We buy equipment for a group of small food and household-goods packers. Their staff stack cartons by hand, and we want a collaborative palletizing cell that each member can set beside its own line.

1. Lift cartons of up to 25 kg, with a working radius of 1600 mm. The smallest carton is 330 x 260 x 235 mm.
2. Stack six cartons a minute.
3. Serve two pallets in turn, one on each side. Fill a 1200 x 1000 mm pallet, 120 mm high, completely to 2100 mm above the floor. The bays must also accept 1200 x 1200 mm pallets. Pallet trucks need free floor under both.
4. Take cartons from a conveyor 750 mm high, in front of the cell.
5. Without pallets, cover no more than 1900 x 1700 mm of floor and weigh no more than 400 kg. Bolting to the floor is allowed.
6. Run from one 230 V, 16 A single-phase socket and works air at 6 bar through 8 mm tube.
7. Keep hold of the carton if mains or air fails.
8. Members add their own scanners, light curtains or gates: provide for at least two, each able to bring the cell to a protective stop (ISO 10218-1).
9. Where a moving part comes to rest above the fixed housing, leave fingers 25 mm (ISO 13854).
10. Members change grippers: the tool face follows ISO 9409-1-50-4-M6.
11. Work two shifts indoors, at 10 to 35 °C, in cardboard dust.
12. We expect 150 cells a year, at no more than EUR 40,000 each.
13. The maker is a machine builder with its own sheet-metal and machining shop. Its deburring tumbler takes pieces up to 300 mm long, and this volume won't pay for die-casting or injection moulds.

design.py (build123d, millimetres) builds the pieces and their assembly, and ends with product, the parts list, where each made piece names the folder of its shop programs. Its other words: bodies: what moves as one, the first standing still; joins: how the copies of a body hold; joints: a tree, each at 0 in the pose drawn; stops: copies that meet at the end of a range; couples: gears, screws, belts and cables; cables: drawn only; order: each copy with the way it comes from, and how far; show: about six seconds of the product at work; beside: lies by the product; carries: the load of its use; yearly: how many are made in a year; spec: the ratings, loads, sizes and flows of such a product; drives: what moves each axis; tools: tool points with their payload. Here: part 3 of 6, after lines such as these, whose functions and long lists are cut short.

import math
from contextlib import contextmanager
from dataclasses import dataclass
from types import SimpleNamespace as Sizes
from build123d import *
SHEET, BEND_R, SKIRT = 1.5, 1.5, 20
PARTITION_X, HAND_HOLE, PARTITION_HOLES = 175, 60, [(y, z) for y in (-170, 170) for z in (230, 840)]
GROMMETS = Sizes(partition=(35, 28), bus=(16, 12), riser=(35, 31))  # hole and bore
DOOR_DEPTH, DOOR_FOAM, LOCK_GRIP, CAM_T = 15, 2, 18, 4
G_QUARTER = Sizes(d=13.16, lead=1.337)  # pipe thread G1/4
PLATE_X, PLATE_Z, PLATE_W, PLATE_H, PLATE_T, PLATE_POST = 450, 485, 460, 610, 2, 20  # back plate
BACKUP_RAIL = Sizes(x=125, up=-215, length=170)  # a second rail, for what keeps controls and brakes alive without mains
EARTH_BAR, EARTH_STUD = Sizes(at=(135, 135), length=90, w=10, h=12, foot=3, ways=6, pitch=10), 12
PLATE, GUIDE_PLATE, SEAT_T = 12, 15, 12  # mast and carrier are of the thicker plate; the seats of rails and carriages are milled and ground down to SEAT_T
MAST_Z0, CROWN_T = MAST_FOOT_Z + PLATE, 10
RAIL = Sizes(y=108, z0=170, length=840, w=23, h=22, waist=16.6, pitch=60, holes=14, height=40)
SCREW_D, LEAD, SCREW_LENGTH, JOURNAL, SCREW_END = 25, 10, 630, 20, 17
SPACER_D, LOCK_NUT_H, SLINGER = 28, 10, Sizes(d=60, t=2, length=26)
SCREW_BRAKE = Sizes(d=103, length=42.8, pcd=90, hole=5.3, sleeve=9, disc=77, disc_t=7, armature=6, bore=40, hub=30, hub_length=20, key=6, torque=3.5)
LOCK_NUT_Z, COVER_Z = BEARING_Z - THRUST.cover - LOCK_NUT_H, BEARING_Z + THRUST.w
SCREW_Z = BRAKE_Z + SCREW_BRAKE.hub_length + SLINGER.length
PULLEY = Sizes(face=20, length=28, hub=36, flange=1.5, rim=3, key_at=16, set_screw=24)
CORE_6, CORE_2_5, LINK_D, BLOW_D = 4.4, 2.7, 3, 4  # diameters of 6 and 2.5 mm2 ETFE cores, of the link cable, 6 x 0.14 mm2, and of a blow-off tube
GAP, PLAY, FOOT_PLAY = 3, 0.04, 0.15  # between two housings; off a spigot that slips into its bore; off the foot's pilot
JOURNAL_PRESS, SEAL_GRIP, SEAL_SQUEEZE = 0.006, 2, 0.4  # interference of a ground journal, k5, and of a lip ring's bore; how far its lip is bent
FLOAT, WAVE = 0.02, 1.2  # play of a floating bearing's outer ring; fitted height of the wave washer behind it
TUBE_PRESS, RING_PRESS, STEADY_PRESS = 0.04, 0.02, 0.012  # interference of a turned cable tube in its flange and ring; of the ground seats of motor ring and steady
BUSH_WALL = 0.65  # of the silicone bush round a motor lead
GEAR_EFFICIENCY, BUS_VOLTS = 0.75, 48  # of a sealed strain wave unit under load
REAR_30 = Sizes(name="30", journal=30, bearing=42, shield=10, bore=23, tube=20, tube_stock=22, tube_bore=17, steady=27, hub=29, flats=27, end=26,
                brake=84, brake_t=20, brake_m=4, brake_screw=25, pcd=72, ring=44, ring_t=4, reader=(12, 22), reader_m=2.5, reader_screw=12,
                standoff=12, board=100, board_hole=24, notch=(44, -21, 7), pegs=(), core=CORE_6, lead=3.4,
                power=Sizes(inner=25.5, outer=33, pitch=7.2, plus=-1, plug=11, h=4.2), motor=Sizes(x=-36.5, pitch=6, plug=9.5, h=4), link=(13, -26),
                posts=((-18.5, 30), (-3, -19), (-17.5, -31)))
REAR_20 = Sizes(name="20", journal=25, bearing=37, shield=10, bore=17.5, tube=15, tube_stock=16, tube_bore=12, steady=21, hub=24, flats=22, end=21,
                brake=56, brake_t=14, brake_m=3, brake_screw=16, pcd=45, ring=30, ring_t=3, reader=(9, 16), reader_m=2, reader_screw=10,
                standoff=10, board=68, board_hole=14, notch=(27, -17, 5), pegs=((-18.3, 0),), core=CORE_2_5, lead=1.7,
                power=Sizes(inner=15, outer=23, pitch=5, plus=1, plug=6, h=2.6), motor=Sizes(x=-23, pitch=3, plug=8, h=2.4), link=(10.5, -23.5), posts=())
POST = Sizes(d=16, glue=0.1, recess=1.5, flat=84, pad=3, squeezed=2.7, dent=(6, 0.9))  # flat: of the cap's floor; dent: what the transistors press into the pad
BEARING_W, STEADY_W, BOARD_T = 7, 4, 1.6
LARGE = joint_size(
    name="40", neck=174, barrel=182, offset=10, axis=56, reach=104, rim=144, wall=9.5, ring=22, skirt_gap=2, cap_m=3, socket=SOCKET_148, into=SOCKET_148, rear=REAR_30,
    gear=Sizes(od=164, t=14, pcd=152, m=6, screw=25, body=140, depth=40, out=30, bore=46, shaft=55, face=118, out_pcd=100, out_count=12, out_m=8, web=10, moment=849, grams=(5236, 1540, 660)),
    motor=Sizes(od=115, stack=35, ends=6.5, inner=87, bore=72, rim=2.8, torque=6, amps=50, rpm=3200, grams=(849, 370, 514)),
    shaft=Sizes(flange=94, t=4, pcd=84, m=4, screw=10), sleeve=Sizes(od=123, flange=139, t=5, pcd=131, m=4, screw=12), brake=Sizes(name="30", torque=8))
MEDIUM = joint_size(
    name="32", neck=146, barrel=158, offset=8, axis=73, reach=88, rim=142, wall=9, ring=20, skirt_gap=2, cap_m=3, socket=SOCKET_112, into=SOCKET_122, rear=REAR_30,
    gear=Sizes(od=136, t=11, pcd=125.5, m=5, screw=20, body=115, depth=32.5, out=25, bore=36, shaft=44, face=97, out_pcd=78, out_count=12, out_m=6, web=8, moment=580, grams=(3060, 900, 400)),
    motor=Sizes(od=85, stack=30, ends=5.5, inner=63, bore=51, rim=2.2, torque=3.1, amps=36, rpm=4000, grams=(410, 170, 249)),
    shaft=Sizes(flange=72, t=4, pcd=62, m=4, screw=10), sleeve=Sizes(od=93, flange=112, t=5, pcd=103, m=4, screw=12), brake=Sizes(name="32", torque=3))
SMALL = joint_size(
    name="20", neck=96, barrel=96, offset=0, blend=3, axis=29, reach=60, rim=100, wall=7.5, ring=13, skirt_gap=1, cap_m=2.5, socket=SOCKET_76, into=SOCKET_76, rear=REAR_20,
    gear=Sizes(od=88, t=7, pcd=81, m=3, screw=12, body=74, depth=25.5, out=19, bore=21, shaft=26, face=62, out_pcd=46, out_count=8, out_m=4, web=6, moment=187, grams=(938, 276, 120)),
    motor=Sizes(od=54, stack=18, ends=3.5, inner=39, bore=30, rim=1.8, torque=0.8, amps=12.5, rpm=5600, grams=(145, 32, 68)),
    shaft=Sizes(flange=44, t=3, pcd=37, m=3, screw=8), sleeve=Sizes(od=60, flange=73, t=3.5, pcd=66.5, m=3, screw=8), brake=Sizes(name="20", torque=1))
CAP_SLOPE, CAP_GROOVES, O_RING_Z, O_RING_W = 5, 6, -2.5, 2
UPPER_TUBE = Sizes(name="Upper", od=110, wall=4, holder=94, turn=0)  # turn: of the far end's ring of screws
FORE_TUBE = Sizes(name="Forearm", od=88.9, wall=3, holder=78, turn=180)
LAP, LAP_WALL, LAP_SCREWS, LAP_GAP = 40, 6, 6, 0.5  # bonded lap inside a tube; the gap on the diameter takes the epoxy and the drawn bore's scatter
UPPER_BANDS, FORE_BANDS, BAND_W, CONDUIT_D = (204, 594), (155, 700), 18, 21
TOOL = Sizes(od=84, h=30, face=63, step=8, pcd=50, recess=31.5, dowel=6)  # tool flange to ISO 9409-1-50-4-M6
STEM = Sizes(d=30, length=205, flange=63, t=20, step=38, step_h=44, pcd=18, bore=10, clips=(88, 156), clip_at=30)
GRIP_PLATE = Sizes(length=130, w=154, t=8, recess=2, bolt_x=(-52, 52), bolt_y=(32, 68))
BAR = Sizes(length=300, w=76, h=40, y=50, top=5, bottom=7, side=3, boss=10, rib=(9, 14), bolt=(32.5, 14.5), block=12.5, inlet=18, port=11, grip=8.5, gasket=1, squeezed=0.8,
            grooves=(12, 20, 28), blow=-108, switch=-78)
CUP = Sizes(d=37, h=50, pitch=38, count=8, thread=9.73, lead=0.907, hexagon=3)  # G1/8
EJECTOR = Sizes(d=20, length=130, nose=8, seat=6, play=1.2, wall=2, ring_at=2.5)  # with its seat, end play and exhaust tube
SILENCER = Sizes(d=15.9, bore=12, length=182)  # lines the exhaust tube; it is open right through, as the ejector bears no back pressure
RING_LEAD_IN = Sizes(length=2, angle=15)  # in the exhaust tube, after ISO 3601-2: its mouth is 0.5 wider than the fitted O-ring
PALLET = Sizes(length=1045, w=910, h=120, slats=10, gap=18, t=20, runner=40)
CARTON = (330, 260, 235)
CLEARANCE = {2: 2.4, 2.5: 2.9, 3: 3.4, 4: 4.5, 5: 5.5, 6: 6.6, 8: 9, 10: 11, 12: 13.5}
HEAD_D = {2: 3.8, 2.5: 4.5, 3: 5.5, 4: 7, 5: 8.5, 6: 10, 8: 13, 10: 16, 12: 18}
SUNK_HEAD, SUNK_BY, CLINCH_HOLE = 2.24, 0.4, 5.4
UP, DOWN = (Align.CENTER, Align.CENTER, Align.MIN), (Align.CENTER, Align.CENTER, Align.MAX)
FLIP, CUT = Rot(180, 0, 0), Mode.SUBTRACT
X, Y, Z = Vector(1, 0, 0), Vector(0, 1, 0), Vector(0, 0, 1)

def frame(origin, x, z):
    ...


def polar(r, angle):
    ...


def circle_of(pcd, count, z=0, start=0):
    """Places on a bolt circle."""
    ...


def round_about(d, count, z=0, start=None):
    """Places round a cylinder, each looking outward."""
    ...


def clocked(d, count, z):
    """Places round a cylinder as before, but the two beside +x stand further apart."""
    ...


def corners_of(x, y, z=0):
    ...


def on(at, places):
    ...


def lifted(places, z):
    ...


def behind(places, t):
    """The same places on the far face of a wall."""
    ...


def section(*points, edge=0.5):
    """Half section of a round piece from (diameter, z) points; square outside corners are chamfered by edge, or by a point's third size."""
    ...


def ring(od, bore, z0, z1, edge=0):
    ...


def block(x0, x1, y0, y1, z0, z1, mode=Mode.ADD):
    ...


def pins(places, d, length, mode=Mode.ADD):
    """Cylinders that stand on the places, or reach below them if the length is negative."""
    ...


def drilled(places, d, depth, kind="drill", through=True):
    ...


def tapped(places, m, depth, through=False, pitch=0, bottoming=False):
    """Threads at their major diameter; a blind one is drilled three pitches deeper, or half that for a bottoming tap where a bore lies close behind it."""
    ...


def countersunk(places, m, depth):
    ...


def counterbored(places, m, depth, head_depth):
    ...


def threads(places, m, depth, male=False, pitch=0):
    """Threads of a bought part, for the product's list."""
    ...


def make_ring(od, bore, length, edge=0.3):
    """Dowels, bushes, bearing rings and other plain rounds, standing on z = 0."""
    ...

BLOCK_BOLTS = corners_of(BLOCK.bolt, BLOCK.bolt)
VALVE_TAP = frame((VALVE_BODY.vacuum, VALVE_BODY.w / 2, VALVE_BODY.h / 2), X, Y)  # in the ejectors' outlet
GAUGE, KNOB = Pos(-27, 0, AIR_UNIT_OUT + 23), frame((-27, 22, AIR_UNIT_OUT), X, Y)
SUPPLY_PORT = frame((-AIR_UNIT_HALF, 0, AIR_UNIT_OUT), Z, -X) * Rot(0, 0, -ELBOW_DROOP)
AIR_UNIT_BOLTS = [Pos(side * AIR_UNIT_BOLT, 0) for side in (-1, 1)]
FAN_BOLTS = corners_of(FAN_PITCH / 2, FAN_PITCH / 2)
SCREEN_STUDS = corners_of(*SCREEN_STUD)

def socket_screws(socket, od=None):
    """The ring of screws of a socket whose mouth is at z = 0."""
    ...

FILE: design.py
def make_gap_pad():
    """A plain soft disc, drawn with the dent that a half bridge's two transistors leave in it; beside them it lies on the board."""
    with BuildPart() as pad:
        Cylinder(POST.d / 2, POST.pad, align=UP)
        with Locations((0, 0, POST.pad)):
            Box(POST.d, *POST.dent, align=DOWN, mode=CUT)
    return pad.part


# ---- Inside a joint; many of these pieces share the joint's datum
def sleeve_bolts(j, z):
    return behind(circle_of(j.sleeve.pcd, 6, z, start=30), 0)


def shaft_bolts(j, z):
    return behind(circle_of(j.shaft.pcd, 6, z), 0)


def output_bolts(j, z):
    return circle_of(j.gear.out_pcd, j.gear.out_count, z)


def shield_screws(j, d):
    return round_about(d, 3, (j.shield_z + j.brake_z + 2) / 2, 0)


def lead_holes(j):
    """Where the three motor leads leave the sleeve."""
    return [Rot(0, 0, 12 * k) * round_about(j.sleeve.od, 1, j.lead_z - 0.5, 180)[0] for k in (-1, 0, 1)]


def brake_bolts(rear):
    """The brake's z runs from the shield toward the cap."""
    return circle_of(rear.pcd, 3, rear.brake_t, start=90)


def board_bolts(rear, z=0):
    return circle_of(rear.pcd, 3, z, start=30)


def reader_bolts(rear, z=0):
    return [Pos(-rear.ring / 2 - 0.5 - rear.reader[0] / 2, side * (rear.reader[1] / 2 - 3.5), z) for side in (-1, 1)]


def make_reducer_case(j):
    g, pilot = j.gear, j.motor.od - 2 * j.motor.rim - PLAY
    hub, body = j.shaft.flange + 4.6, g.body - PLAY / 2
    with BuildPart() as case:
        revolve(section((hub, -g.depth - 2), (pilot, -g.depth - 2), (pilot, -g.depth), (body, -g.depth), (body, 0), (g.od, 0), (g.od, g.t), (body, g.t), (body, g.out - 1.5),
                        (g.face + 0.6, g.out - 1.5), (g.face + 0.6, 2), (g.shaft + 0.6, 2), (g.shaft + 0.6, 9 - g.depth), (hub, 9 - g.depth), edge=0.4), Axis.Z)
        pins(circle_of(g.pcd, 12), CLEARANCE[g.m], g.t, CUT)
        pins(sleeve_bolts(j, -g.depth), j.sleeve.m, -9, CUT)
    return case.part


def make_reducer_output(j):
    g = j.gear
    with BuildPart() as output:
        revolve(section((g.shaft + 0.6, 2.3), (g.face, 2.3), (g.face, g.out), (g.shaft + 6, g.out), (g.shaft + 6, g.out - 3), (g.shaft + 0.6, g.out - 3)), Axis.Z)
        pins(output_bolts(j, g.out), g.out_m, -g.web - 2, CUT)
    return output.part


def make_wave_generator(j):
    g, hub = j.gear, j.shaft.flange
    with BuildPart() as shaft:
        revolve(section((g.bore, j.shaft_z), (hub, j.shaft_z), (hub, j.shaft_z - 1.5), (hub + 4, j.shaft_z - 1.5), (hub + 4, 8.7 - g.depth), (g.shaft, 8.7 - g.depth),
                        (g.shaft, g.out - 4), (g.bore, g.out - 4), edge=0.3), Axis.Z)
        pins(shaft_bolts(j, j.shaft_z), j.shaft.m, -8, CUT)
    return shaft.part


def make_stator(j):
    with BuildPart() as stack:
        revolve(ring(j.motor.od - 0.05, j.motor.inner, j.stack_z - j.motor.stack, j.stack_z), Axis.Z)
    return stack.part


def make_windings(j):
    """The coil heads on one end of the stack."""
    m = j.motor
    with BuildPart() as coils:
        revolve(ring(m.od - 2 * m.rim - 2, m.inner + 1, 0, m.ends, 1), Axis.Z)
        with Locations((0, 0, m.ends)), PolarLocations((m.od + m.inner) / 4, 18, start_angle=10):
            Box(m.od - m.inner, 1, m.ends, mode=CUT)
    return coils.part


def make_rotor(j):
    with BuildPart() as rotor:
        revolve(ring(j.motor.inner - 1.2, j.motor.bore, j.stack_z - j.motor.stack, j.stack_z, 0.5), Axis.Z)
    return rotor.part


def make_rotor_shaft(j):
    r, flange_z, seat_end, journal = j.rear, j.shaft_z - j.shaft.t, j.stack_z - j.motor.stack, j.rear.journal + JOURNAL_PRESS
    collar, seat, end = j.shaft.pcd - HEAD_D[j.shaft.m] - 0.5 - (j is not SMALL), j.motor.bore - 0.04, j.ring_z - r.ring_t - 0.5
    hollow = [(j.motor.bore - 12, j.shaft_z), (j.motor.bore - 12, seat_end + 6), (r.steady + 1, seat_end + 6)] if j is not SMALL else [(r.steady + 1, j.shaft_z)]
    hollow += [(r.steady + 1, j.steady_end + 1.5), (r.steady - STEADY_PRESS, j.steady_end + 0.5), (r.steady - STEADY_PRESS, j.shield_z), (r.bore, j.shield_z)]
    with BuildPart() as shaft:
        revolve(section(*hollow, (r.bore, end), (r.end + RING_PRESS, end), (r.end + RING_PRESS, j.ring_z - 0.5), (r.hub - PLAY, j.ring_z - 0.5), (r.hub - PLAY, j.shield_z - BEARING_W - 1),
                        (journal, j.shield_z - BEARING_W - 1), (journal, j.shield_z), (r.journal + 3, j.shield_z), (r.journal + 3, seat_end), (seat, seat_end), (seat, j.stack_z),
                        (collar, j.stack_z), (collar, flange_z), (j.shaft.flange - PLAY / 2, flange_z), (j.shaft.flange - PLAY / 2, j.shaft_z), edge=0.4), Axis.Z)
        for side in (-1, 1):  # flats that drive the brake disc
            block(-r.hub, r.hub, side * r.flats / 2, side * r.hub, j.brake_z, j.ring_z - 0.5, CUT)
        drilled(circle_of(j.shaft.pcd, 6, j.shaft_z), CLEARANCE[j.shaft.m], j.shaft.t)
    return shaft.part


def make_motor_sleeve(j):
    s, front, mouth = j.sleeve, -j.gear.depth, j.motor.od - 2 * j.motor.rim
    with BuildPart() as sleeve:
        revolve(section((mouth, front), (s.flange, front), (s.flange, front - s.t), (s.od, front - s.t), (s.od, j.brake_z + 2), (j.motor.od, j.brake_z + 2),
                        (j.motor.od, j.stack_z), (mouth, j.stack_z, 0)), Axis.Z)
        drilled(circle_of(s.pcd, 6, front, start=30), CLEARANCE[s.m], s.t)
        countersunk(shield_screws(j, s.od), 3, (s.od - j.motor.od) / 2 + 0.5)
        drilled(lead_holes(j), j.rear.lead + 2 * BUSH_WALL, (s.od - j.motor.od) / 2 + 0.5)
    return sleeve.part


def make_lead_bush(j):
    """Lines the hole of a motor lead; it is squeezed a little."""
    wall = (j.sleeve.od - j.motor.od) / 2
    with BuildPart() as bush:
        revolve(section((j.rear.lead, -wall), (j.rear.lead + 2 * BUSH_WALL + 0.1, -wall), (j.rear.lead + 2 * BUSH_WALL + 0.1, 0), (j.rear.lead + 3, 0), (j.rear.lead + 3, 0.8),
                        (j.rear.lead, 0.8), edge=0), Axis.Z)
    return bush.part


def make_end_shield(j):
    """The bearing floats in its seat, against a wave washer; the reducer locates the shaft."""
    r, spigot, seat, floor = j.rear, j.motor.od - PLAY, j.rear.bearing + FLOAT, j.shield_z - BEARING_W - WAVE
    with BuildPart() as shield:
        revolve(section((seat, j.shield_z), (spigot, j.shield_z), (spigot, j.brake_z + 2), (j.sleeve.od, j.brake_z + 2), (j.sleeve.od, j.brake_z),
                        (r.bearing - 6, j.brake_z), (r.bearing - 6, floor), (seat, floor)), Axis.Z)
        tapped(on(Pos(0, 0, j.brake_z + r.brake_t) * FLIP, brake_bolts(r)), r.brake_m, r.shield, through=True)
        tapped(shield_screws(j, spigot), 3, 6, bottoming=j is SMALL)
    return shield.part


def make_bearing_ring(od, bore, w, outer):
    """A ring of a deep groove bearing; the balls are drawn as a bead on the inner one."""
    step = (od - bore) / 3
    with BuildPart() as part:
        add(make_ring(od, bore + step + 0.1, w) if outer else make_ring(bore + step, bore, w))
        with Locations((0, 0, w / 2)):
            Torus((bore + step) / 2, step / 4 + 0.05 * outer, mode=CUT if outer else Mode.ADD)
    return part.part


def make_wave_washer(rear):
    """Drawn 0.2 higher than its room; free, it is 3 high."""
    r, t, top = rear.bearing / 2 - 0.3, 0.3, WAVE + 0.2
    with BuildPart() as washer:
        with BuildSketch(Plane.XZ):
            wave = [(-r, 0), (3 - r, 0), (-3, top - t), (3, top - t), (r - 3, 0), (r, 0)]
            Polygon(*wave, *[(x, z + t) for x, z in wave[::-1]], align=None)
        extrude(amount=r + 1, both=True)
        revolve(ring(2 * r - 0.2, 2 * r - 5, -1, top + 1), Axis.Z, mode=Mode.INTERSECT)
    return washer.part


def make_brake(rear):
    """Coil, springs, armature and backing plate."""
    with BuildPart() as brake:
        revolve(section((rear.hub + 9, 0), (rear.brake, 0), (rear.brake, rear.brake_t), (rear.hub + 1, rear.brake_t), (rear.hub + 1, 9), (rear.hub + 9, 9), (rear.hub + 9, 5.2),
                        (rear.pcd - 7, 5.2), (rear.pcd - 7, 1.8), (rear.hub + 9, 1.8), edge=0.3), Axis.Z)
        pins(brake_bolts(rear), CLEARANCE[rear.brake_m], -rear.brake_t, CUT)
        pins(brake_bolts(rear), HEAD_D[rear.brake_m] + 1, -rear.brake_m, CUT)
        pins(board_bolts(rear, rear.brake_t), 3, -6, CUT)
        pins(reader_bolts(rear, rear.brake_t), rear.reader_m, -7, CUT)
    return brake.part


def make_brake_disc(rear):
    with BuildPart() as disc:
        revolve(section((0, 0), (rear.hub + 8, 0), (rear.hub + 8, 2), (rear.pcd - 8, 2), (rear.pcd - 8, 5), (rear.hub + 8, 5), (rear.hub + 8, 8.5), (0, 8.5), edge=0), Axis.Z)
        with BuildSketch():
            Circle(rear.hub / 2)
            Rectangle(rear.hub, rear.flats + 0.06, mode=Mode.INTERSECT)
        extrude(amount=9, mode=CUT)
    return disc.part


def make_encoder_reader(rear):
    """Two read heads, one beside each ring."""
    near, height = -rear.ring / 2 - 0.5, 2 * rear.ring_t + 1.5
    with BuildPart() as reader:
        block(near - rear.reader[0], near, -rear.reader[1] / 2, rear.reader[1] / 2, 0, height)
        pins(reader_bolts(rear), CLEARANCE[rear.reader_m], height, CUT)
        pins(reader_bolts(rear, height), HEAD_D[rear.reader_m] + 0.7, -rear.reader_m, CUT)
    return reader.part


def make_encoder_ring(rear, bore):
    """Pressed lightly against a shoulder; two screws in its tapped holes draw it off whole."""
    with BuildPart() as part:
        add(make_ring(rear.ring, bore, rear.ring_t))
        pins(circle_of((rear.ring + rear.end) / 2, 2), rear.reader_m, rear.ring_t, CUT)
    return part.part


def make_drive_board(rear):
    with BuildPart() as board:
        with BuildSketch():
            Circle(rear.board / 2)
            Circle(rear.board_hole / 2, mode=CUT)
            with Locations(*board_bolts(rear)):
                Circle(1.6, mode=CUT)
            for peg in rear.pegs:  # locates the motor socket
                with Locations(peg):
                    Circle(1.5, mode=CUT)
            x, y0, y1 = rear.notch
            with Locations((x + 10, (y0 + y1) / 2)):  # the bus passes here
                RectangleRounded(20, y1 - y0, 2, mode=CUT)
        extrude(amount=BOARD_T)
    return board.part


def tube_seat(j):
    """Where the cable tube ends in the output flange."""
    return j.gear.out + j.gear.web - 2


def make_cable_tube(j):
    """Pressed into the output flange, and steadied by a bearing close to the encoder ring on its other end."""
    r, seat, shoulder = j.rear, j.rear.tube - 1 + TUBE_PRESS, j.tube_end + j.rear.ring_t
    journal, top, neck = r.tube - 0.01, tube_seat(j), j.gear.out - 4
    with BuildPart() as tube:
        revolve(section((r.tube_bore, j.tube_end, 0), (seat, j.tube_end), (seat, shoulder), (journal, shoulder, 0), (journal, j.steady_end + 2), (r.tube_stock, j.steady_end + 2, 0),
                        (r.tube_stock, neck, 0), (r.tube + TUBE_PRESS, neck), (r.tube + TUBE_PRESS, top), (r.tube_bore, top, 0), edge=0.3), Axis.Z)
    return tube.part


def flange_foot(j):
    """What every output flange has toward the reducer: the cable tube's seat and the pilot."""
    g, tube, pilot = j.gear, j.rear.tube, j.gear.shaft + 6 - PLAY / 2
    return [(tube - 2, g.web - 2, 0), (tube, g.web - 2), (tube, -2.5), (pilot, -2.5), (pilot, 0), (j.into.d - PLAY, 0)]


def make_output_flange(j):
    """z = 0 lies on the reducer's output; the rim is the spigot for the next link."""
    g, socket, pocket = j.gear, j.into, j.gear.out_pcd + HEAD_D[j.gear.out_m] + 2
    with BuildPart() as part:
        revolve(section(*flange_foot(j), (socket.d - PLAY, j.flange_h), (pocket, j.flange_h), (pocket, g.web), (j.rear.tube - 2, g.web)), Axis.Z)
        drilled(behind(output_bolts(j, 0), 0), CLEARANCE[g.out_m], g.web)
        tapped(clocked(socket.d - PLAY, socket.count, j.flange_h - socket.depth / 2), socket.m, socket.thread, bottoming=j is not SMALL)
    return part.part


TOOL_BOLTS = circle_of(TOOL.pcd, 4, start=22.5)
TOOL_DOWEL = Pos(*polar(TOOL.pcd / 2, 67.5))


def make_tool_flange():
    """Its face is that of ISO 9409-1-50-4-M6."""
    j = SMALL
    with BuildPart() as part:
        revolve(section(*flange_foot(j), (j.into.d - PLAY, GAP - 1), (TOOL.od, GAP - 1), (TOOL.od, TOOL.h - TOOL.step, 2.5), (TOOL.face, TOOL.h - TOOL.step),
                        (TOOL.face, TOOL.h, 1), (TOOL.recess, TOOL.h), (TOOL.recess, TOOL.h - 6), (j.rear.tube - 2, TOOL.h - 6)), Axis.Z)
        counterbored(output_bolts(j, TOOL.h), j.gear.out_m, TOOL.h, TOOL.h - j.gear.web)
        tapped(lifted(TOOL_BOLTS, TOOL.h), 6, 12)
        drilled(lifted([TOOL_DOWEL], TOOL.h), TOOL.dowel, TOOL.h, "ream")
    return part.part


def seal_outline(j):
    """A ring that is stretched on the spigot; its lip wipes the housing's skirt."""
    return [(j.into.d - SEAL_GRIP, 1), (j.neck - 8, 1), (j.neck - 5, -SEAL_SQUEEZE), (j.neck - 3, -SEAL_SQUEEZE), (j.neck - 6, GAP), (j.into.d - SEAL_GRIP, GAP)]


def make_joint_seal(j):
    with BuildPart() as seal:
        revolve(section(*seal_outline(j), edge=0), Axis.Z)
    return seal.part


# ================================================================ Links
def make_tube_end(socket, tube, flange_d, flange_t, cone):
    """z = 0 lies on the branch's face; the tube slides over the upper end."""
    seat, lap = flange_t + cone, tube.od - 2 * tube.wall - LAP_GAP
    spigot, low = socket.d - PLAY, 0.5 - socket.depth
    bore, throat = socket.d - 2 * socket.thread - 12, lap - 2 * LAP_WALL
    with BuildPart() as end:
        revolve(section((bore, low), (spigot, low), (spigot, 0), (flange_d, 0), (flange_d, flange_t), (tube.od, seat), (lap, seat), (lap, seat + LAP, 1.5),
                        (throat, seat + LAP), (throat, 1), (bore, 1)), Axis.Z)
        tapped(socket_screws(socket, spigot), socket.m, socket.thread)
        tapped(clocked(lap, LAP_SCREWS, seat + LAP / 2), 4, LAP_WALL + 0.5, through=True)
    return end.part


def lap_screws(tube, span):
    return clocked(tube.od, LAP_SCREWS, LAP / 2) + on(Rot(0, 0, tube.turn), clocked(tube.od, LAP_SCREWS, span[1] - span[0] - LAP / 2))


def make_link_tube(tube, span):
    with BuildPart() as link:
        revolve(ring(tube.od, tube.od - 2 * tube.wall, 0, span[1] - span[0]), Axis.Z)
        countersunk(lap_screws(tube, span), 4, tube.wall + 0.5)
    return link.part


def band_stud(tube):
    """The face on which the conduit's holder is screwed."""
    return frame((tube.od / 2 + 14, 0, 0), Y, -X)


def make_band(tube):
    """Bolt clamp round a link's tube; its lugs look toward +x."""
    r = tube.od / 2
    with BuildPart() as band:
        revolve(ring(tube.od + 2.4, tube.od, -BAND_W / 2, BAND_W / 2), Axis.Z)
        pins([Pos(r + 6, y, -BAND_W / 2) for y in (-14, 14)], 14, BAND_W)
        pins([frame((r + 7, -28, 0), X, Y)], 6, 56)
        block(r + 1, band_stud(tube).position.X, -6, 6, -6, 6)
        pins([band_stud(tube)], 6, -6)
    return band.part


def make_band_holder(tube):
    with BuildPart() as holder:
        block(band_stud(tube).position.X, tube.holder, -6, 6, -6, 6)
        pins([Pos(tube.holder, 0, -BAND_W / 2)], CONDUIT_D + 8, BAND_W)
        pins([Pos(tube.holder, 0, -BAND_W / 2)], CONDUIT_D + 0.5, BAND_W, CUT)
        pins([band_stud(tube)], 6, -7, CUT)
    return holder.part


# ================================================================ Gripper; z points down, away from the tool flange
STEM_BOLTS = circle_of(STEM.pcd, 4, start=45)
GRIP_BOLTS = [Pos(x, side * y) for x in GRIP_PLATE.bolt_x for y in GRIP_PLATE.bolt_y for side in (-1, 1)]
CUPS = [Pos((k - (CUP.count - 1) / 2) * CUP.pitch, side * CUP.pitch / 2, BAR.h) for k in range(CUP.count) for side in (-1, 1)]
BAR_ENDS = [frame((side * BAR.length / 2, 0, BAR.h / 2), Y, X * side) for side in (-1, 1)]
END_BOLTS = corners_of(*BAR.bolt)
BLOW_PORT, BAR_PORT, INLET_PORT = Pos(BAR.blow, 0) * FLIP, Pos(BAR.switch, 0) * FLIP, frame((0, BAR.h / 2, BAR.port), X, Y)
AIR_INLET = BAR_ENDS[0] * Pos(0, 0, BAR.squeezed) * INLET_PORT
CLIP_EYES = [(0, STEM.d), (-STEM.clip_at, CONDUIT_D + 0.5)]
SEAT_FLOOR = BAR.length / 2 + BAR.squeezed + EJECTOR.seat  # from a bar's middle
EJECTOR_RINGS = [(EJECTOR.d, EJECTOR.ring_at), (EJECTOR.d - 2 * EJECTOR.wall, EJECTOR.length - EJECTOR.nose / 2)]  # bore that each O-ring seals, and its place


def make_stem():
    with BuildPart() as stem:
        revolve(section((0, -4), (TOOL.recess - PLAY, -4), (TOOL.recess - PLAY, 0), (STEM.flange, 0), (STEM.flange, STEM.t, 2), (STEM.step, STEM.t), (STEM.step, STEM.step_h, 3),
                        (STEM.d, STEM.step_h), (STEM.d, STEM.length), (0, STEM.length)), Axis.Z)
        drilled(behind(TOOL_BOLTS, 0), CLEARANCE[6], STEM.t)
        drilled(behind([TOOL_DOWEL], 0), TOOL.dowel + 0.03, STEM.t, "ream")
        tapped(lifted(STEM_BOLTS, STEM.length), 5, 12)
    return stem.part


def make_gripper_plate():
    p = GRIP_PLATE
    with BuildPart() as plate:
        with BuildSketch():
            RectangleRounded(p.length, p.w, 10)
        extrude(amount=p.t)
        drilled([FLIP], STEM.d + 0.05, p.recess, "bore", through=False)
        drilled(behind(STEM_BOLTS + GRIP_BOLTS, 0), CLEARANCE[5], p.t)
    return plate.part


def bar_outlines():
    """Outside and vacuum chamber of the extruded bar, as (across, down)."""
    w, h = BAR.w / 2, BAR.h
    side = [(w, 0), *[(w - depth, z + along) for z in BAR.grooves for along, depth in ((-1, 0), (0, 1), (1, 0))], (w, h)]
    middle, (rib_w, rib_h) = GRIP_PLATE.bolt_y[1] - BAR.y, BAR.rib  # the plate's screws end blind in two ribs
    rib = [(middle - rib_w / 2, BAR.top), (middle - rib_w / 2, rib_h), (middle + rib_w / 2, rib_h), (middle + rib_w / 2, BAR.top)]
    room = [*rib, (w - BAR.boss, BAR.top), (w - BAR.boss, BAR.boss), (w - BAR.side, BAR.boss), (w - BAR.side, h - BAR.boss), (w - BAR.boss, h - BAR.boss), (w - BAR.boss, h - BAR.bottom)]
    return [half + [(-y, z) for y, z in half[::-1]] for half in (side, room)]


def make_gripper_bar():
    outside, chamber = bar_outlines()
    with BuildPart() as bar:
        with BuildSketch(Plane.YZ):
            Polygon(*outside, align=None)
            Polygon(*chamber, align=None, mode=CUT)
        extrude(amount=BAR.length / 2, both=True)
        tapped(CUPS, CUP.thread, BAR.bottom, through=True, pitch=CUP.lead)
        tapped([Pos(x, y - BAR.y) * FLIP for x in GRIP_PLATE.bolt_x for y in GRIP_PLATE.bolt_y], 5, 9)
        tapped([BAR_PORT], 5, BAR.top, through=True)
        tapped([BLOW_PORT], CUP.thread, BAR.top, through=True, pitch=CUP.lead)
        tapped([end * bolt for end in BAR_ENDS for bolt in END_BOLTS], 4, 11)
    return bar.part


def make_bar_gasket():
    with BuildPart() as gasket:
        with BuildSketch():
            RectangleRounded(BAR.w, BAR.h, 2)
            RectangleRounded(BAR.w - 2 * BAR.boss, BAR.h - 2 * BAR.bottom, 3, mode=CUT)
        extrude(amount=BAR.gasket)
        pins(END_BOLTS, CLEARANCE[4], BAR.gasket, CUT)
    return gasket.part


def block_blank(t):
    """What both ends of a bar share: the ejector's seat and the screws."""
    with BuildPart() as end:
        with BuildSketch():
            RectangleRounded(BAR.w, BAR.h, 2)
        extrude(amount=t)
        drilled([FLIP], EJECTOR.d + 0.05, EJECTOR.seat, "bore", through=False)
        revolve(section((0, 0), (EJECTOR.d + 1.05, 0), (EJECTOR.d + 0.05, 0.5), (0, 0.5), edge=0), Axis.Z, mode=CUT)  # lead-in for the O-ring
        counterbored(lifted(END_BOLTS, t), 4, t, t - BAR.grip)
    return end.part


def make_end_block():
    """The ejector blows out through its hole; the rim of that keeps the silencer in."""
    with BuildPart() as end:
        add(block_blank(BAR.block))
        drilled([Pos(0, 0, BAR.block)], SILENCER.bore, BAR.block - EJECTOR.seat)
    return end.part


def make_inlet_block():
    """The air comes in from above and turns into the seat."""
    with BuildPart() as end:
        add(block_blank(BAR.inlet))
        drilled([FLIP], 8, BAR.port + 2, "flat", through=False)
        tapped([INLET_PORT], CUP.thread, 8, pitch=CUP.lead)
        drilled([INLET_PORT], 5, BAR.h / 2 - 2, through=False)
    return end.part


def make_ejector():
    """Multi-stage cartridge; the air comes in at z = 0, and the windows draw the chamber empty. Their flaps shut when the air fails."""
    e, bore = EJECTOR, EJECTOR.d - 2 * EJECTOR.wall
    with BuildPart() as ejector:
        revolve(section((8, 0), (e.d - 0.1, 0), (e.d - 0.1, e.length - e.nose), (bore - 0.1, e.length - e.nose), (bore - 0.1, e.length), (11, e.length), (11, 110), (5, 40), (2, 20), (8, 10)), Axis.Z)
        for d, z in EJECTOR_RINGS:
            revolve(ring(d + 1, d - 2.4, z - O_RING_W / 2, z + O_RING_W / 2), Axis.Z, mode=CUT)
        with Locations(*[(0, 0, z) for z in (35, 65, 95)]):
            Box(e.d + 1, 6, 10, mode=CUT)
    return ejector.part


def make_exhaust_tube():
    """Leads the ejector's air out through the silencer, and holds the cartridge in its seat. Both ends have the O-ring's lead-in, so it goes in either way round."""
    bore, length, lead = EJECTOR.d - 2 * EJECTOR.wall, 2 * SEAT_FLOOR - EJECTOR.play - EJECTOR.length + EJECTOR.nose, RING_LEAD_IN.length
    mouth = bore + 2 * lead * math.tan(math.radians(RING_LEAD_IN.angle))
    with BuildPart() as tube:
        revolve(section((mouth, 0), (EJECTOR.d, 0), (EJECTOR.d, length), (mouth, length), (bore, length - lead), (bore, lead), edge=0.3), Axis.Z)
    return tube.part


def make_y_piece():
    """Push-in splitter, one 8 mm tube to two; its barrel lies in the lower clip."""
    with BuildPart() as splitter:
        revolve(section((0, -25), (14, -25), (14, -11), (CONDUIT_D + 0.5, -11), (CONDUIT_D + 0.5, 11), (0, 11)), Axis.Z)
        pins([Pos(0, 0, -25)], 8, 29, CUT)
        pins([Pos(0, 5 * side, 11) for side in (-1, 1)], 8, -12, CUT)
    return splitter.part


def make_air_fitting():
    """Straight push-in fitting, G1/8."""
    with BuildPart() as fitting:
        revolve(section((5, -6), (CUP.thread, -6), (CUP.thread, 0), (13.5, 0, 0), (13.5, 18), (8, 18), (8, 4), (5, 4)), Axis.Z)
    return fitting.part


def make_blow_off_valve():
    """Push-in fitting, G1/8, with a sprung poppet: the vacuum can't open it, the blow-off air does."""
    with BuildPart() as valve:
        revolve(section((2.5, -6), (CUP.thread, -6), (CUP.thread, 0), (13.5, 0, 0), (13.5, 12), (10, 12), (10, 24), (BLOW_D, 24), (BLOW_D, 12), (2.5, 12)), Axis.Z)
    return valve.part


def make_silencer():
    with BuildPart() as silencer:
        revolve(ring(SILENCER.d, SILENCER.bore, 0, SILENCER.length, 0.3), Axis.Z)
    return silencer.part


def make_air_switch():
    with BuildPart() as switch:
        pins([Pos()], 5, -4.5)
        pins([Pos()], 9, 4)
        pins([Pos(0, 0, 4)], 16, 18)
        pins([Pos(0, 0, -4.5)], 2, 8, CUT)
    return switch.part


def make_cup_nipple():
    with BuildPart() as nipple:
        with BuildSketch():
            RegularPolygon(7, 6, major_radius=False)
        extrude(amount=CUP.hexagon)
        pins([Pos(0, 0, CUP.hexagon)], 8, 7)
        pins([Pos()], CUP.thread, -6.5)
        Hole(0.5)  # flow restrictor, so that an open cup doesn't break the vacuum
    return nipple.part


def make_cup():
    d, h = CUP.d, CUP.h
    outside = [(18, 0), (18, 10), (d - 3, 16), (d, 22), (22, 27), (d, 32), (d, 34), (23, 39), (d - 2, 45), (d, h)]
    inside = [(d - 2, h), (d - 5, 46), (19, 39), (d - 5, 33), (18, 27), (d - 6, 21), (8, 10), (8, 0)]
    with BuildPart() as cup:
        revolve(Pos(0, 0, CUP.hexagon) * section(*outside, *inside, edge=0), Axis.Z)
    return cup.part


def make_stem_clip():
    """Twin clamp: one eye grips the stem, the other the conduit."""
    with BuildPart() as clip:
        for x, d in CLIP_EYES:
            revolve(Pos(x, 0) * section((0, -11), (d + 8, -11), (d + 8, -2), (d + 5, -2), (d + 5, 2), (d + 8, 2), (d + 8, 11), (0, 11), edge=0), Axis((x, 0, 0), Z))
        for x, d in CLIP_EYES:
            pins([Pos(x, 0, -11)], d, 22, CUT)
    return clip.part


def make_clip_tie():
    """Lies in the groove round both eyes and draws them shut."""
    with BuildPart() as tie:
        with BuildSketch():
            with Locations((-0.6 * STEM.clip_at, -9)):
                Rectangle(7, 12)  # head
            for grow, mode in ((7.4, Mode.ADD), (5, CUT)):
                for x, d in CLIP_EYES:
                    with Locations((x, 0)):
                        Circle((d + grow) / 2, mode=mode)
        extrude(amount=1.8, both=True)
    return tie.part


# ================================================================ What it works on
def make_pallet():
    p = PALLET
    slat = (p.length + p.gap) / p.slats - p.gap
    with BuildPart() as pallet:
        with Locations((0, 0, p.h)), GridLocations(slat + p.gap, 0, p.slats, 1):
            Box(slat, p.w, p.t, align=DOWN)
            Box(6, p.w - 2 * p.runner, 8, mode=CUT)
        with Locations((0, 0, p.h)), GridLocations(0, p.w - p.t, 1, 2):
            Box(p.length, p.t, p.t, align=DOWN)
        with GridLocations(0, (p.w - p.runner) / 2 - 4, 1, 3):
            Box(p.length - 12, p.runner, p.h - p.t, align=UP)
        with Locations((0, 0, 45)), GridLocations(0, p.w - 8, 1, 2):
            Box(p.length - 40, 8, 50, mode=CUT)
    return pallet.part


def make_carton():
    with BuildPart() as carton:
        Box(*CARTON, align=UP)
        chamfer(carton.edges(), 3)
        with Locations((0, 0, CARTON[2])):
            Box(CARTON[0], 2, 4, mode=CUT)  # where the flaps meet
    return carton.part


# ================================================================ Bill of materials
STEEL, SHEET_STEEL, ALUMINIUM, CASTING = "mild steel S235", "steel DC01", "aluminium 6061-T6", "aluminium A356"
BLACK, WHITE, SILVER, GREY, DARK_TUBE = "#1b1c1e paint", "#e9e8ec paint", "#b7b9bd paint", "#6f747a paint", "#26262b aluminium"
BLACK_PLASTIC, GREY_PLASTIC, RED_PLASTIC, RUBBER = "black plastic", "light grey plastic", "#c8201c plastic", "black rubber"
BILL = {}


def made(material, finish, *names):
    for name in names:
        BILL[name] = {"folder": name.lower().replace(" ", "_"), "material": material, "finish": finish}


def bought(name, what, material, finish, grams, *tapped_holes, **more):
    BILL[name] = {"bought": what, "material": material, "finish": finish, "grams": grams, **more}
    if tapped_holes:
        BILL[name]["threads"] = [thread for holes in tapped_holes for thread in holes]


for name, standard in (("Nut M4", "ISO4032 M4"), ("Nut M6", "ISO4032 M6"), ("Stop nut M5", "ISO7040 M5"), ("Washer M5", "ISO7089 M5"), ("Clinch nut M4", "CLINCH M4")):
    BILL[name] = {"bought": standard}

# ---- Base and lift
made(STEEL, BLACK, "Side beam", "Rear beam", "Cross member", "Crossbar tube", "Crossbar cover", "Crossbar end", "Deck", "Mast pad", "Foot pad", "Foot upright", "Foot sole")
made(STEEL, GREY, "Mast foot", "Mast", "Mast cheek", "Mast crown")
made(STEEL, SILVER, "Column", "Column floor", "Column head", "Carrier")
made(ALUMINIUM, "aluminium", "Drive plate", "Drive post", "Thrust housing")
made("steel C45", "blackened steel", "Thrust cover", "Bearing spacer", "Slinger")
BALL_SCREW, LIFT_SERVO, THRUST_PAIR = f"ball screw 25 x 10, {SCREW_LENGTH} long, machined ends", "AC servo motor 230 V 1 kW 3.2 N m with 4 N m brake and encoder", "angular contact bearing pair 7204 DB"
bought("Rail", f"profile rail 25, {RAIL.length} long", "bearing steel 100Cr6", "steel", 2700)
bought("Carriage", "ball carriage 25 for profile rail, 26.5 kN", "bearing steel 100Cr6", "steel", 510, threads(lifted(BLOCK_BOLTS, RAIL.height), 6, 10))
bought("Ball screw", BALL_SCREW, "bearing steel 100Cr6", "steel", 2500, threads([Pos(0, 0, LOCK_NUT_Z + LOCK_NUT_H + 2 - SCREW_Z)], JOURNAL, LOCK_NUT_H + 4, True, 1))
bought("Ball nut", BALL_SCREW, "bearing steel 100Cr6", "steel", 620)
bought("Thrust bearing outer", THRUST_PAIR, "bearing steel 100Cr6", "steel", 130)
bought("Thrust bearing inner", THRUST_PAIR, "bearing steel 100Cr6", "steel", 90)
bought("Lock nut", "self-locking slotted nut M20 x 1", "steel C45", "blackened steel", 32, threads([Pos(0, 0, LOCK_NUT_H)], JOURNAL, LOCK_NUT_H, pitch=1))
LIFT_BRAKE = f"spring-applied brake {SCREW_BRAKE.d} x {SCREW_BRAKE.length}, 24 V 25 W, sprung for {SCREW_BRAKE.torque} N m, bore {JOURNAL} with keyway"
bought("Screw brake", LIFT_BRAKE, STEEL, "zinc steel", 1356)
bought("Screw brake disc", LIFT_BRAKE, "steel C45", "blackened steel", 144)
bought("Lift servo", LIFT_SERVO, "aluminium A380", BLACK, 3400)
bought("Lift servo shaft", LIFT_SERVO, "steel C45", "steel", 350)
bought("Servo pulley", "timing pulley HTD 5M, 24 teeth, two flanges, bore 19 with keyway", ALUMINIUM, "aluminium", 62, threads(round_about(PULLEY.hub, 1, PULLEY.set_screw, 0), 5, 5.5))

bought("Screw pulley", "timing pulley HTD 5M, 36 teeth, two flanges, bore 17 with keyway", ALUMINIUM, "aluminium", 142, threads(round_about(PULLEY.hub, 1, PULLEY.set_screw, 0), 5, 7))
bought("Belt", "timing belt HTD 525-5M-15", "rubber", RUBBER, 30)
bought("Servo key", "parallel key DIN 6885 A 6 x 6 x 20", "steel C45", "steel", 5)
bought("Brake key", "parallel key DIN 6885 A 6 x 6 x 20", "steel C45", "steel", 5)
bought("Screw key", "parallel key DIN 6885 A 5 x 5 x 20", "steel C45", "steel", 4)
bought("Buffer", "polyurethane buffer 20 x 15, 90 Shore A, 600 N/mm, stud M6", "TPU", RUBBER, 12, threads([Pos()], 6, 9, True))
bought("Stop pad", "hardened rest pad 16 x 12, stud M6", "steel C45", "blackened steel", 23, threads([Pos()], 6, 9, True))
bought("Limit sensor", "inductive sensor M12, 24 V, range 4", "brass C360", "chrome", 30, threads([Pos()], 12, GUIDE_PLATE + 5, True, 1))
bought("Belt sensor", "diffuse optical sensor M12 with background suppression, 24 V, range 20", "brass C360", "chrome", 15, threads([Pos()], 12, PLATE, True, 1))
bought("Air valve", "twin solenoid valve 2 x 3/2, one normally open and one normally closed, 24 V 3 W each, push-in", "aluminium A380", "aluminium", 290, threads([VALVE_TAP], 5, 7))
bought("Pressure switch", "pressure switch M5 with sealing ring, 10 bar, 24 V", "PBT-GF30", "white plastic", 9, threads([Pos()], 5, 4.5, True))
bought("Loop holder", "end bracket for round energy chain 26, tapped M4", "aluminium A380", BLACK, 28, threads([Pos(0, 0, 4)], 4, 4))

# ---- Cabinet
made(SHEET_STEEL, WHITE, "Front cover", "Front skirt", "Front roof", "Roof well", "Near panel", "Far panel", "Door side", "Vent side", "Cabinet back", "Partition", "Door", "Door stop")
made("galvanised steel DX51D", "zinc steel", "Back plate")
made(STEEL, "zinc steel", "Lock cam")
made("aluminium 5052-H32", BLACK, "Panel plate")
HINGE, LOCK, LAMP, AIR_SET = "screw-on cabinet hinge 50 x 48", "quarter-turn cabinet lock M22 with flats 20, grip 18, triangle key, with friction ring", "LED signal lamp 24 V 2 W", "filter-regulator-lubricator G1/4, 10 bar"
bought("Plate post", "weld standoff M6 x 20", STEEL, WHITE, 26, threads([Pos(0, 0, PLATE_POST)], 6, PLATE_POST))
for name, (hole, bore) in vars(GROMMETS).items():
    bought(f"{name.capitalize()} grommet", f"rubber grommet {hole} x {bore}, {CROWN_T if name == 'riser' else SHEET} mm panel", "rubber", RUBBER, hole // 8)
bought("Blind grommet", f"blind rubber grommet {HAND_HOLE}, {SHEET} mm panel", "rubber", RUBBER, 18)
bought("Frame leaf", HINGE, "zinc", "#55565a paint", 50)
bought("Door leaf", HINGE, "zinc", "#55565a paint", 44)
bought("Lock barrel", LOCK, "zinc", "chrome", 38, threads([Pos()], 22, LOCK_GRIP - 0.5, True, 1.5))
bought("Lock spindle", LOCK, "zinc", "chrome", 18, threads(behind([Pos()], LOCK_GRIP + CAM_T - 0.5), 5, 10))
bought("Cam washer", "large washer ISO 7093 M5", STEEL, "zinc steel", 1.5)
bought("Door foam", "self-adhesive foam tape 10 x 2", "foam", RUBBER, 2)
bought("Lock barrel nut", "thin nut M22 x 1.5", STEEL, "zinc steel", 10, threads([Pos(0, 0, 5)], 22, 5, pitch=1.5))
bought("Touch screen", "touch screen 10 inch, 24 V 12 W, Ethernet", "ABS", "#3a3d42 plastic", 1100, threads(SCREEN_STUDS, 4, 9, True))
OPERATOR_THREAD = threads([Pos()], 22, 16, True, 1)
bought("Stop button", "emergency stop head 40, turn to release", "PC", RED_PLASTIC, 35, OPERATOR_THREAD)
bought("Start button", "push button head 22, green", "PC", "#1f9d4d plastic", 18, OPERATOR_THREAD)
bought("Reset button", "push button head 22, blue", "PC", "#2456b8 plastic", 18, OPERATOR_THREAD)
bought("Release button", "push button head 22 with guard collar, yellow", "PC", "#e3c21c plastic", 22, OPERATOR_THREAD)
bought("Lamp base", LAMP, "ABS", BLACK_PLASTIC, 40, OPERATOR_THREAD)
bought("Lamp dome", LAMP, "PC", "#dfeee4 plastic", 18)
bought("Lamp nut", "panel nut M22 x 1", "PA6", BLACK_PLASTIC, 3, threads([Pos(0, 0, 5)], 22, 5, pitch=1))
bought("Isolator handle", "rotary handle for mains isolator, lockable", "PA6", RED_PLASTIC, 70, OPERATOR_THREAD)
bought("Stop contacts", "contact block, 2 poles normally closed, positive opening, 24 V 6 A", "PA6", BLACK_PLASTIC, 30, threads([FLIP], 22, 16, pitch=1))
bought("Contact block", "contact block, 2 poles normally open, 24 V 6 A", "PA6", BLACK_PLASTIC, 30, threads([FLIP], 22, 16, pitch=1))
bought("Release contacts", "contact block, 2 poles normally open, 60 V DC 2 A", "PA6", BLACK_PLASTIC, 30, threads([FLIP], 22, 16, pitch=1))
bought("Isolator", "mains isolator switch 2 poles, 230 V 25 A", "PA6", GREY_PLASTIC, 130, threads([FLIP], 22, 16, pitch=1))
bought("Vent grille", "fan grille 140 with filter mat and M4 inserts", "ABS", "#d4d4d6 plastic", 110, threads(behind(FAN_BOLTS, 0), 4, 6.5))
bought("Fan", "fan 120 x 38, 24 V 6 W", "PBT-GF30", BLACK_PLASTIC, 260)
bought("Spare gland", "cable gland M20 x 1.5 with blanking plug", "brass C360", "chrome", 46, threads([Pos()], 20, 9, True, 1.5))
bought("Mains gland", "cable gland M20 x 1.5, cable 7 to 13", "brass C360", "chrome", 46, threads([Pos()], 20, 9, True, 1.5))
bought("Loop gland", "cable gland M25 x 1.5 with slit seven-hole insert and end for round energy chain 26", "brass C360", "chrome", 75, threads([Pos()], 25, 9, True, 1.5))
bought("Gland nut", "gland nut M20 x 1.5", "brass C360", "chrome", 6, threads([Pos(0, 0, 4)], 20, 4, pitch=1.5))
bought("Socket", "panel socket M12, 8 poles, thread M16", "brass C360", "chrome", 20, threads([Pos()], 16, 9, True, 1.5))
bought("Air union", "bulkhead union for 8 mm tube, M16", "brass C360", "chrome", 22, threads([Pos()], 16, 9, True, 1.5))
bought("Socket nut", "gland nut M16 x 1.5", "brass C360", "chrome", 4, threads([Pos(0, 0, 4)], 16, 4, pitch=1.5))
bought("Air unit", AIR_SET, "aluminium A380", "#a9adb0 paint", 620, threads(behind(AIR_UNIT_BOLTS, 0), 5, 9), threads([GAUGE], 10, 8, pitch=1), threads([KNOB], 30, 8, pitch=1.5),
       threads([SUPPLY_PORT], G_QUARTER.d, 11, pitch=G_QUARTER.lead))
bought("Supply elbow", "long swivel push-in elbow G1/4 with sealing ring, for 8 mm tube", "brass C360", "chrome", 45, threads([Pos()], G_QUARTER.d, 8, True, G_QUARTER.lead))
bought("Regulator knob", "regulator bonnet with spring and knob, M30", "ABS", BLACK_PLASTIC, 50, threads([KNOB], 30, 8, True, 1.5))
bought("Pressure gauge", "flat pressure gauge 10 bar, M10 x 1", "ABS", "#2b4c9b plastic", 20, threads([Pos()], 10, 7, True, 1))
bought("Top-hat rail", "top-hat rail EN 60715 35 x 7.5, 400 long", "galvanised steel DX51D", "zinc steel", 140)
bought("Backup rail", f"top-hat rail EN 60715 35 x 7.5, {BACKUP_RAIL.length} long", "galvanised steel DX51D", "zinc steel", 60)
bought("Breaker", "circuit breaker 2 poles, 230 V C16", "PA6", GREY_PLASTIC, 230)
bought("Arm breaker", "circuit breaker 1 pole, 48 V DC C20", "PA6", GREY_PLASTIC, 115)
bought("Brake breaker", "circuit breaker 1 pole, 48 V DC C2", "PA6", GREY_PLASTIC, 115)
bought("Earth bar", "earth bar, 6 ways", "brass C360", "brass", 70)
bought("Earth stud", "earthing weld stud M6 x 12, flange 14", STEEL, "copper", 4, threads([Pos(0, 0, EARTH_STUD)], 6, EARTH_STUD - 1, True))
bought("Contactor", "safety contactor 4 poles, 50 A at 230 V AC and 60 V DC, mirror contact, coil 24 V with diode", "PA6", "#5a5e63 plastic", 430)
bought("Safety relay", "configurable safety relay 24 V, PL e: four two-channel inputs, reset, feedback loop, two safe outputs with off-delay, signal outputs", "PA6", "#e3c21c plastic", 200)
bought("Control supply", "power supply 230 V to 24 V 10 A with current limit, for top-hat rail", ALUMINIUM, "aluminium", 600)
bought("Backup supply", "uninterruptible supply 24 V 10 A with sealed lead battery 60 Wh, charger, fuse and mains-loss contact, for top-hat rail", ALUMINIUM, "aluminium", 2850)
bought("Brake supply", "DC converter 24 V to 48 V 2.5 A with current limit, for top-hat rail", ALUMINIUM, "aluminium", 510)
bought("Terminals", "terminal strip 14 ways with end plates between the rails, 10 mm2, 57 A", "PA6", "#8d9196 plastic", 300)
bought("Arm supply", "power supply 230 V to 48 V 42 A with current limit and overload shutdown", ALUMINIUM, "aluminium", 1950)
bought("Lift drive", "servo drive 230 V 1 kW with safe torque off, safe brake output 24 V 2 A and load monitor", "PC", "#3a3d42 plastic", 1200)
bought("Controller", "robot controller, 24 V 40 W, CAN and EtherCAT master, Ethernet", ALUMINIUM, "#3a3d42 paint", 1500)
bought("Brake chopper", "brake chopper with resistor, 48 V 200 W", ALUMINIUM, "aluminium", 300)

# ---- Arm
made(ALUMINIUM, "aluminium", "Arm plate", "Tool flange", "Stem", "Gripper plate")
made(ALUMINIUM, SILVER, "Arm foot")
made(SHEET_STEEL, BLACK, "Box tray", "Box cover")
made(STEEL, BLACK, "Riser", "Box plate")
bought("Spare socket", "rectangular bulkhead housing 46 x 26, empty, with cover", "aluminium A380", "#a79f94 paint", 35)
made(CASTING, SILVER, "Elbow barrel")
made(ALUMINIUM, SILVER, "Base cap", "Shoulder cap", "Elbow cap", "Barrel cap", "Wrist cap")
made(ALUMINIUM, DARK_TUBE, "Upper tube", "Forearm tube", "Shoulder end", "Elbow end", "Root end", "Wrist end", "End block", "Inlet block")
bought("Battery box", "encoder battery case with lithium cell 3.6 V and fuse", "ABS", "#c9cacc plastic", 60)
bought("Conduit holder", "conduit holder 21", "PA6", BLACK_PLASTIC, 10)
bought("Conduit gland", "straight conduit fitting M25 x 1.5 for conduit 21", "PA6", BLACK_PLASTIC, 11, threads([Pos()], 25, 9, True, 1.5))
bought("Conduit nut", "gland nut M25 x 1.5", "PA6", BLACK_PLASTIC, 2, threads([Pos(0, 0, 4)], 25, 4, pitch=1.5))
made(ALUMINIUM, "aluminium", "Base heat post", "Shoulder heat post", "Elbow heat post")
bought("Gap pad", f"soft self-adhesive thermal gap pad {POST.d} x {POST.pad}, 8 W/m K, insulating 5 kV", "silicone", "#8f9aa6 rubber", 1.8)
for j in (LARGE, MEDIUM, SMALL):
    made(CASTING, SILVER, f"Housing {j.name}")
    made(ALUMINIUM, "aluminium", f"Motor sleeve {j.name}", f"End shield {j.name}", f"Output flange {j.name}", f"Cable tube {j.name}")
    made("steel C45", "blackened steel", f"Rotor shaft {j.name}")
    motor = f"frameless motor {j.motor.od} x {j.motor.stack}, {j.motor.torque} N m, wound for {j.motor.rpm} rpm at {BUS_VOLTS} V"
    bought(f"Stator {j.name}", f"stator of {motor}", "electrical steel M270-35A", "steel", j.motor.grams[0])
    bought(f"Windings {j.name}", f"stator of {motor}", "copper", "copper", j.motor.grams[1] / 2)
    bought(f"Rotor {j.name}", f"magnet rotor of {motor}", "steel C45", "steel", j.motor.grams[2])
    r, brake = j.rear, f"spring-applied brake {j.rear.brake}, 48 V, {j.brake.torque} N m"
    bought(f"Brake {j.brake.name}", brake, STEEL, "zinc steel", round(r.brake ** 2 * r.brake_t / 300), threads(board_bolts(r, r.brake_t), 3, 6), threads(reader_bolts(r, r.brake_t), r.reader_m, 7))
    bought(f"Brake disc {j.brake.name}", brake, "bakelite", "#4a4038 plastic", r.brake // 3)
    made("rubber NBR", RUBBER, f"Joint seal {j.name}")
    bought(f"Lead bush {j.name}", f"silicone cable bush, bore {j.rear.lead}, for a wall of {(j.sleeve.od - j.motor.od) / 2:g}", "silicone", RUBBER, round(j.rear.lead ** 2 / 200, 2))
for r, grams in ((REAR_30, 26), (REAR_20, 22)):
    made("FR4", "green plastic", f"Drive board {r.name}")
    bearing = f"thin section bearing {r.journal} x {r.bearing} x {BEARING_W}, radial"
    bought(f"Bearing outer {r.name}", bearing, "bearing steel 100Cr6", "steel", 0.6 * grams)
    bought(f"Bearing inner {r.name}", bearing, "bearing steel 100Cr6", "steel", 0.4 * grams)
    steady = f"thin section bearing {r.tube} x {r.steady} x {STEADY_W}, radial"
    bought(f"Steady outer {r.name}", steady, "bearing steel 100Cr6", "steel", round(0.13 * grams, 1))
    bought(f"Steady inner {r.name}", steady, "bearing steel 100Cr6", "steel", round(0.08 * grams, 1))
    bought(f"Wave washer {r.name}", f"wave washer for bearing {r.bearing}, 0.3 thick, 3 high when free", "spring steel", "blackened steel", 0.7, flexible=True)
    bought(f"Motor ring {r.name}", f"magnetic encoder ring {r.ring} x {r.end} H6 with puller holes", "stainless steel 430", "blackened steel", r.ring ** 2 // 100)
    bought(f"Output ring {r.name}", f"magnetic encoder ring {r.ring} x {r.tube - 1} H6 with puller holes", "stainless steel 430", "blackened steel", r.ring ** 2 // 80)
    bought(f"Encoder reader {r.name}", f"twin absolute encoder read head for rings {r.ring}, 3.3 V, 19 bit, turn counter on its own backup pin, 10 uA", "PA6", BLACK_PLASTIC, 4)
    bought(f"Standoff {r.name}", f"hexagon standoff M3 x {r.standoff}, male and female", "brass C360", "brass", 2, threads([Pos()], 3, 5, True), threads([Pos(0, 0, r.standoff)], 3, 6))
for tube in (UPPER_TUBE, FORE_TUBE):
    band = f"bolt clamp {tube.od:.0f} with conduit holder"
    bought(f"{tube.name} band", band, "stainless steel 304", "stainless steel 304", round(tube.od), threads([band_stud(tube)], 6, 6, True))
    bought(f"{tube.name} band holder", band, "PA6", BLACK_PLASTIC, 12, threads([band_stud(tube)], 6, 7))

# ---- Gripper, pallets and cartons
made("aluminium 6063-T6", "aluminium", "Gripper bar", "Exhaust tube")
made("rubber NBR", RUBBER, "Bar gasket")
BELLOWS = f"vacuum bellows cup {CUP.d}, G1/8 with sealing ring and flow restrictor"
PORT_THREAD = threads([Pos()], CUP.thread, 6, True, CUP.lead)
bought("Cup nipple", BELLOWS, ALUMINIUM, "aluminium", 4, threads([Pos()], CUP.thread, 6.5, True, CUP.lead))
bought("Cup", BELLOWS, "silicone", "#1458b0 rubber", 9)
bought("Ejector", "multi-stage vacuum ejector cartridge 20 x 130, 6 bar, with non-return flaps in its windows", "PA6", GREY_PLASTIC, 24)
bought("Seat washer", "rubber washer 20 x 12 x 1.5", "rubber NBR", RUBBER, 0.4)
bought("Y piece", "push-in Y piece for 8 mm tube", "PBT-GF30", BLACK_PLASTIC, 10)
bought("Air fitting", "push-in fitting G1/8 with sealing ring, for 8 mm tube", "brass C360", "chrome", 12, PORT_THREAD)
bought("Blow-off valve", f"blow-off check valve G1/8 with sealing ring, opens at 1.5 bar, for {BLOW_D} mm tube", "brass C360", "chrome", 14, PORT_THREAD)
bought("Silencer", f"open silencer sleeve {SILENCER.d:.0f} x {SILENCER.bore} x {SILENCER.length}, porous polyethylene", "HDPE", BLACK_PLASTIC, 9)
bought("Vacuum switch", "vacuum switch M5 with sealing ring, 24 V", "PBT-GF30", "white plastic", 9, threads([Pos()], 5, 4.5, True))
bought("Stem clip", "twin clamp 30 and 21", "PA6", BLACK_PLASTIC, 22)
bought("Clip tie", "cable tie 3.6 x 200", "PA6", "white plastic", 0.8)
bought("Pallet", "slatted steel pallet 1045 x 910", STEEL, "#1257a6 paint", 22000, prop=True)
bought("Carton", "filled carton 330 x 260 x 235", "card", "#b08a5e card", 10000, prop=True)


# ================================================================ Putting it together
PLACES, BODIES, JOINS, STOPS, DRIVES, COUPLES, JOINTS, ORDER = {}, {}, [], [], [], [], [], [[]]
STANDARDS = {"Cap screw": "ISO4762", "Sunk screw": "ISO10642", "Button screw": "ISO7380", "Hexagon bolt": "ISO4017", "Set screw": "ISO4026"}


def way_of(at, way=Z):
    """A direction of the place, in the product's frame."""
    return tuple(round(v, 6) for v in (at * Pos(way)).position - at.position)


def enter(piece, at, body):
    PLACES.setdefault(piece, []).append(at)
    name = f"{piece}-{len(PLACES[piece])}"
    BODIES.setdefault(body, []).append(name)
    return name


def join(copies, *others, by):
    JOINS.extend([copy, other, by] for copy in ([copies] if isinstance(copies, str) else copies) for other in others)


def put_all(piece, places, body="frame", way=Z, travel=80):
    """Copies come in along their own direction 'way'; those that come the same way share a step."""
    steps, names = {}, []
    for at in places:
        names.append(enter(piece, at, body))
        steps.setdefault(way_of(at, way), []).append(names[-1])
    ORDER[-1] += [{"put": copies, "from": direction, "travel": travel} for direction, copies in steps.items()]
    return names


def put(piece, at, body="frame", way=Z, travel=80):
    return put_all(piece, [at], body, way, travel)[0]


def then_out(*moves):
    """The last step's copies reach their place round a corner; the moves lead on outward."""
    step = ORDER[-1][-1]
    step["path"] = [tuple(Vector(step.pop("from")) * step.pop("travel")), *map(tuple, moves)]


def along_with(piece, at, body="frame"):
    """Another part of the bought unit that was put last."""
    ORDER[-1][-1]["put"].append(enter(piece, at, body))
    return ORDER[-1][-1]["put"][-1]


def screws(kind, m, length, places, body="frame", finish="zinc steel"):
    BILL[f"{kind} M{m}x{length}"] = {"bought": f"{STANDARDS[kind]} M{m}x{length}", "finish": finish}
    return put_all(f"{kind} M{m}x{length}", lifted(places, -SUNK_BY * (kind == "Sunk screw")), body, travel=length + 5)


def clinch_nuts(places, sheet, body="frame", t=SHEET):
    join(put_all("Clinch nut M4", behind(places, t), body, travel=6), sheet, by="press")


def earth_stud(at, sheet, body="frame"):
    """The nut holds the ring terminal of an earth lead on bare metal."""
    join(put("Earth stud", at, body, travel=15), sheet, by="weld")
    put("Nut M6", at * Pos(0, 0, 1), body, travel=15)


def dowels(d, length, places, seat, body):
    BILL[f"Dowel {d}x{length}"] = {"bought": f"ISO2338 {d}x{length}"}
    join(put_all(f"Dowel {d}x{length}", lifted(places, -length / 2), body, travel=length), seat, by="press")


@contextmanager
def group(name, way=Z, travel=150, at=Pos()):
    """What is built on the bench and then comes in as one."""
    ORDER.append([])
    yield
    steps = ORDER.pop()
    ORDER[-1] += [{"group": name, "steps": steps}, {"put": ["@" + name], "from": way_of(at, way), "travel": travel}]


def hinge(name, parent, child, at, way=Z, **more):
    JOINTS.append({"name": name, "type": "hinge", "on": parent, "moves": child, "at": tuple(at.position), "axis": way_of(at, way), **more})
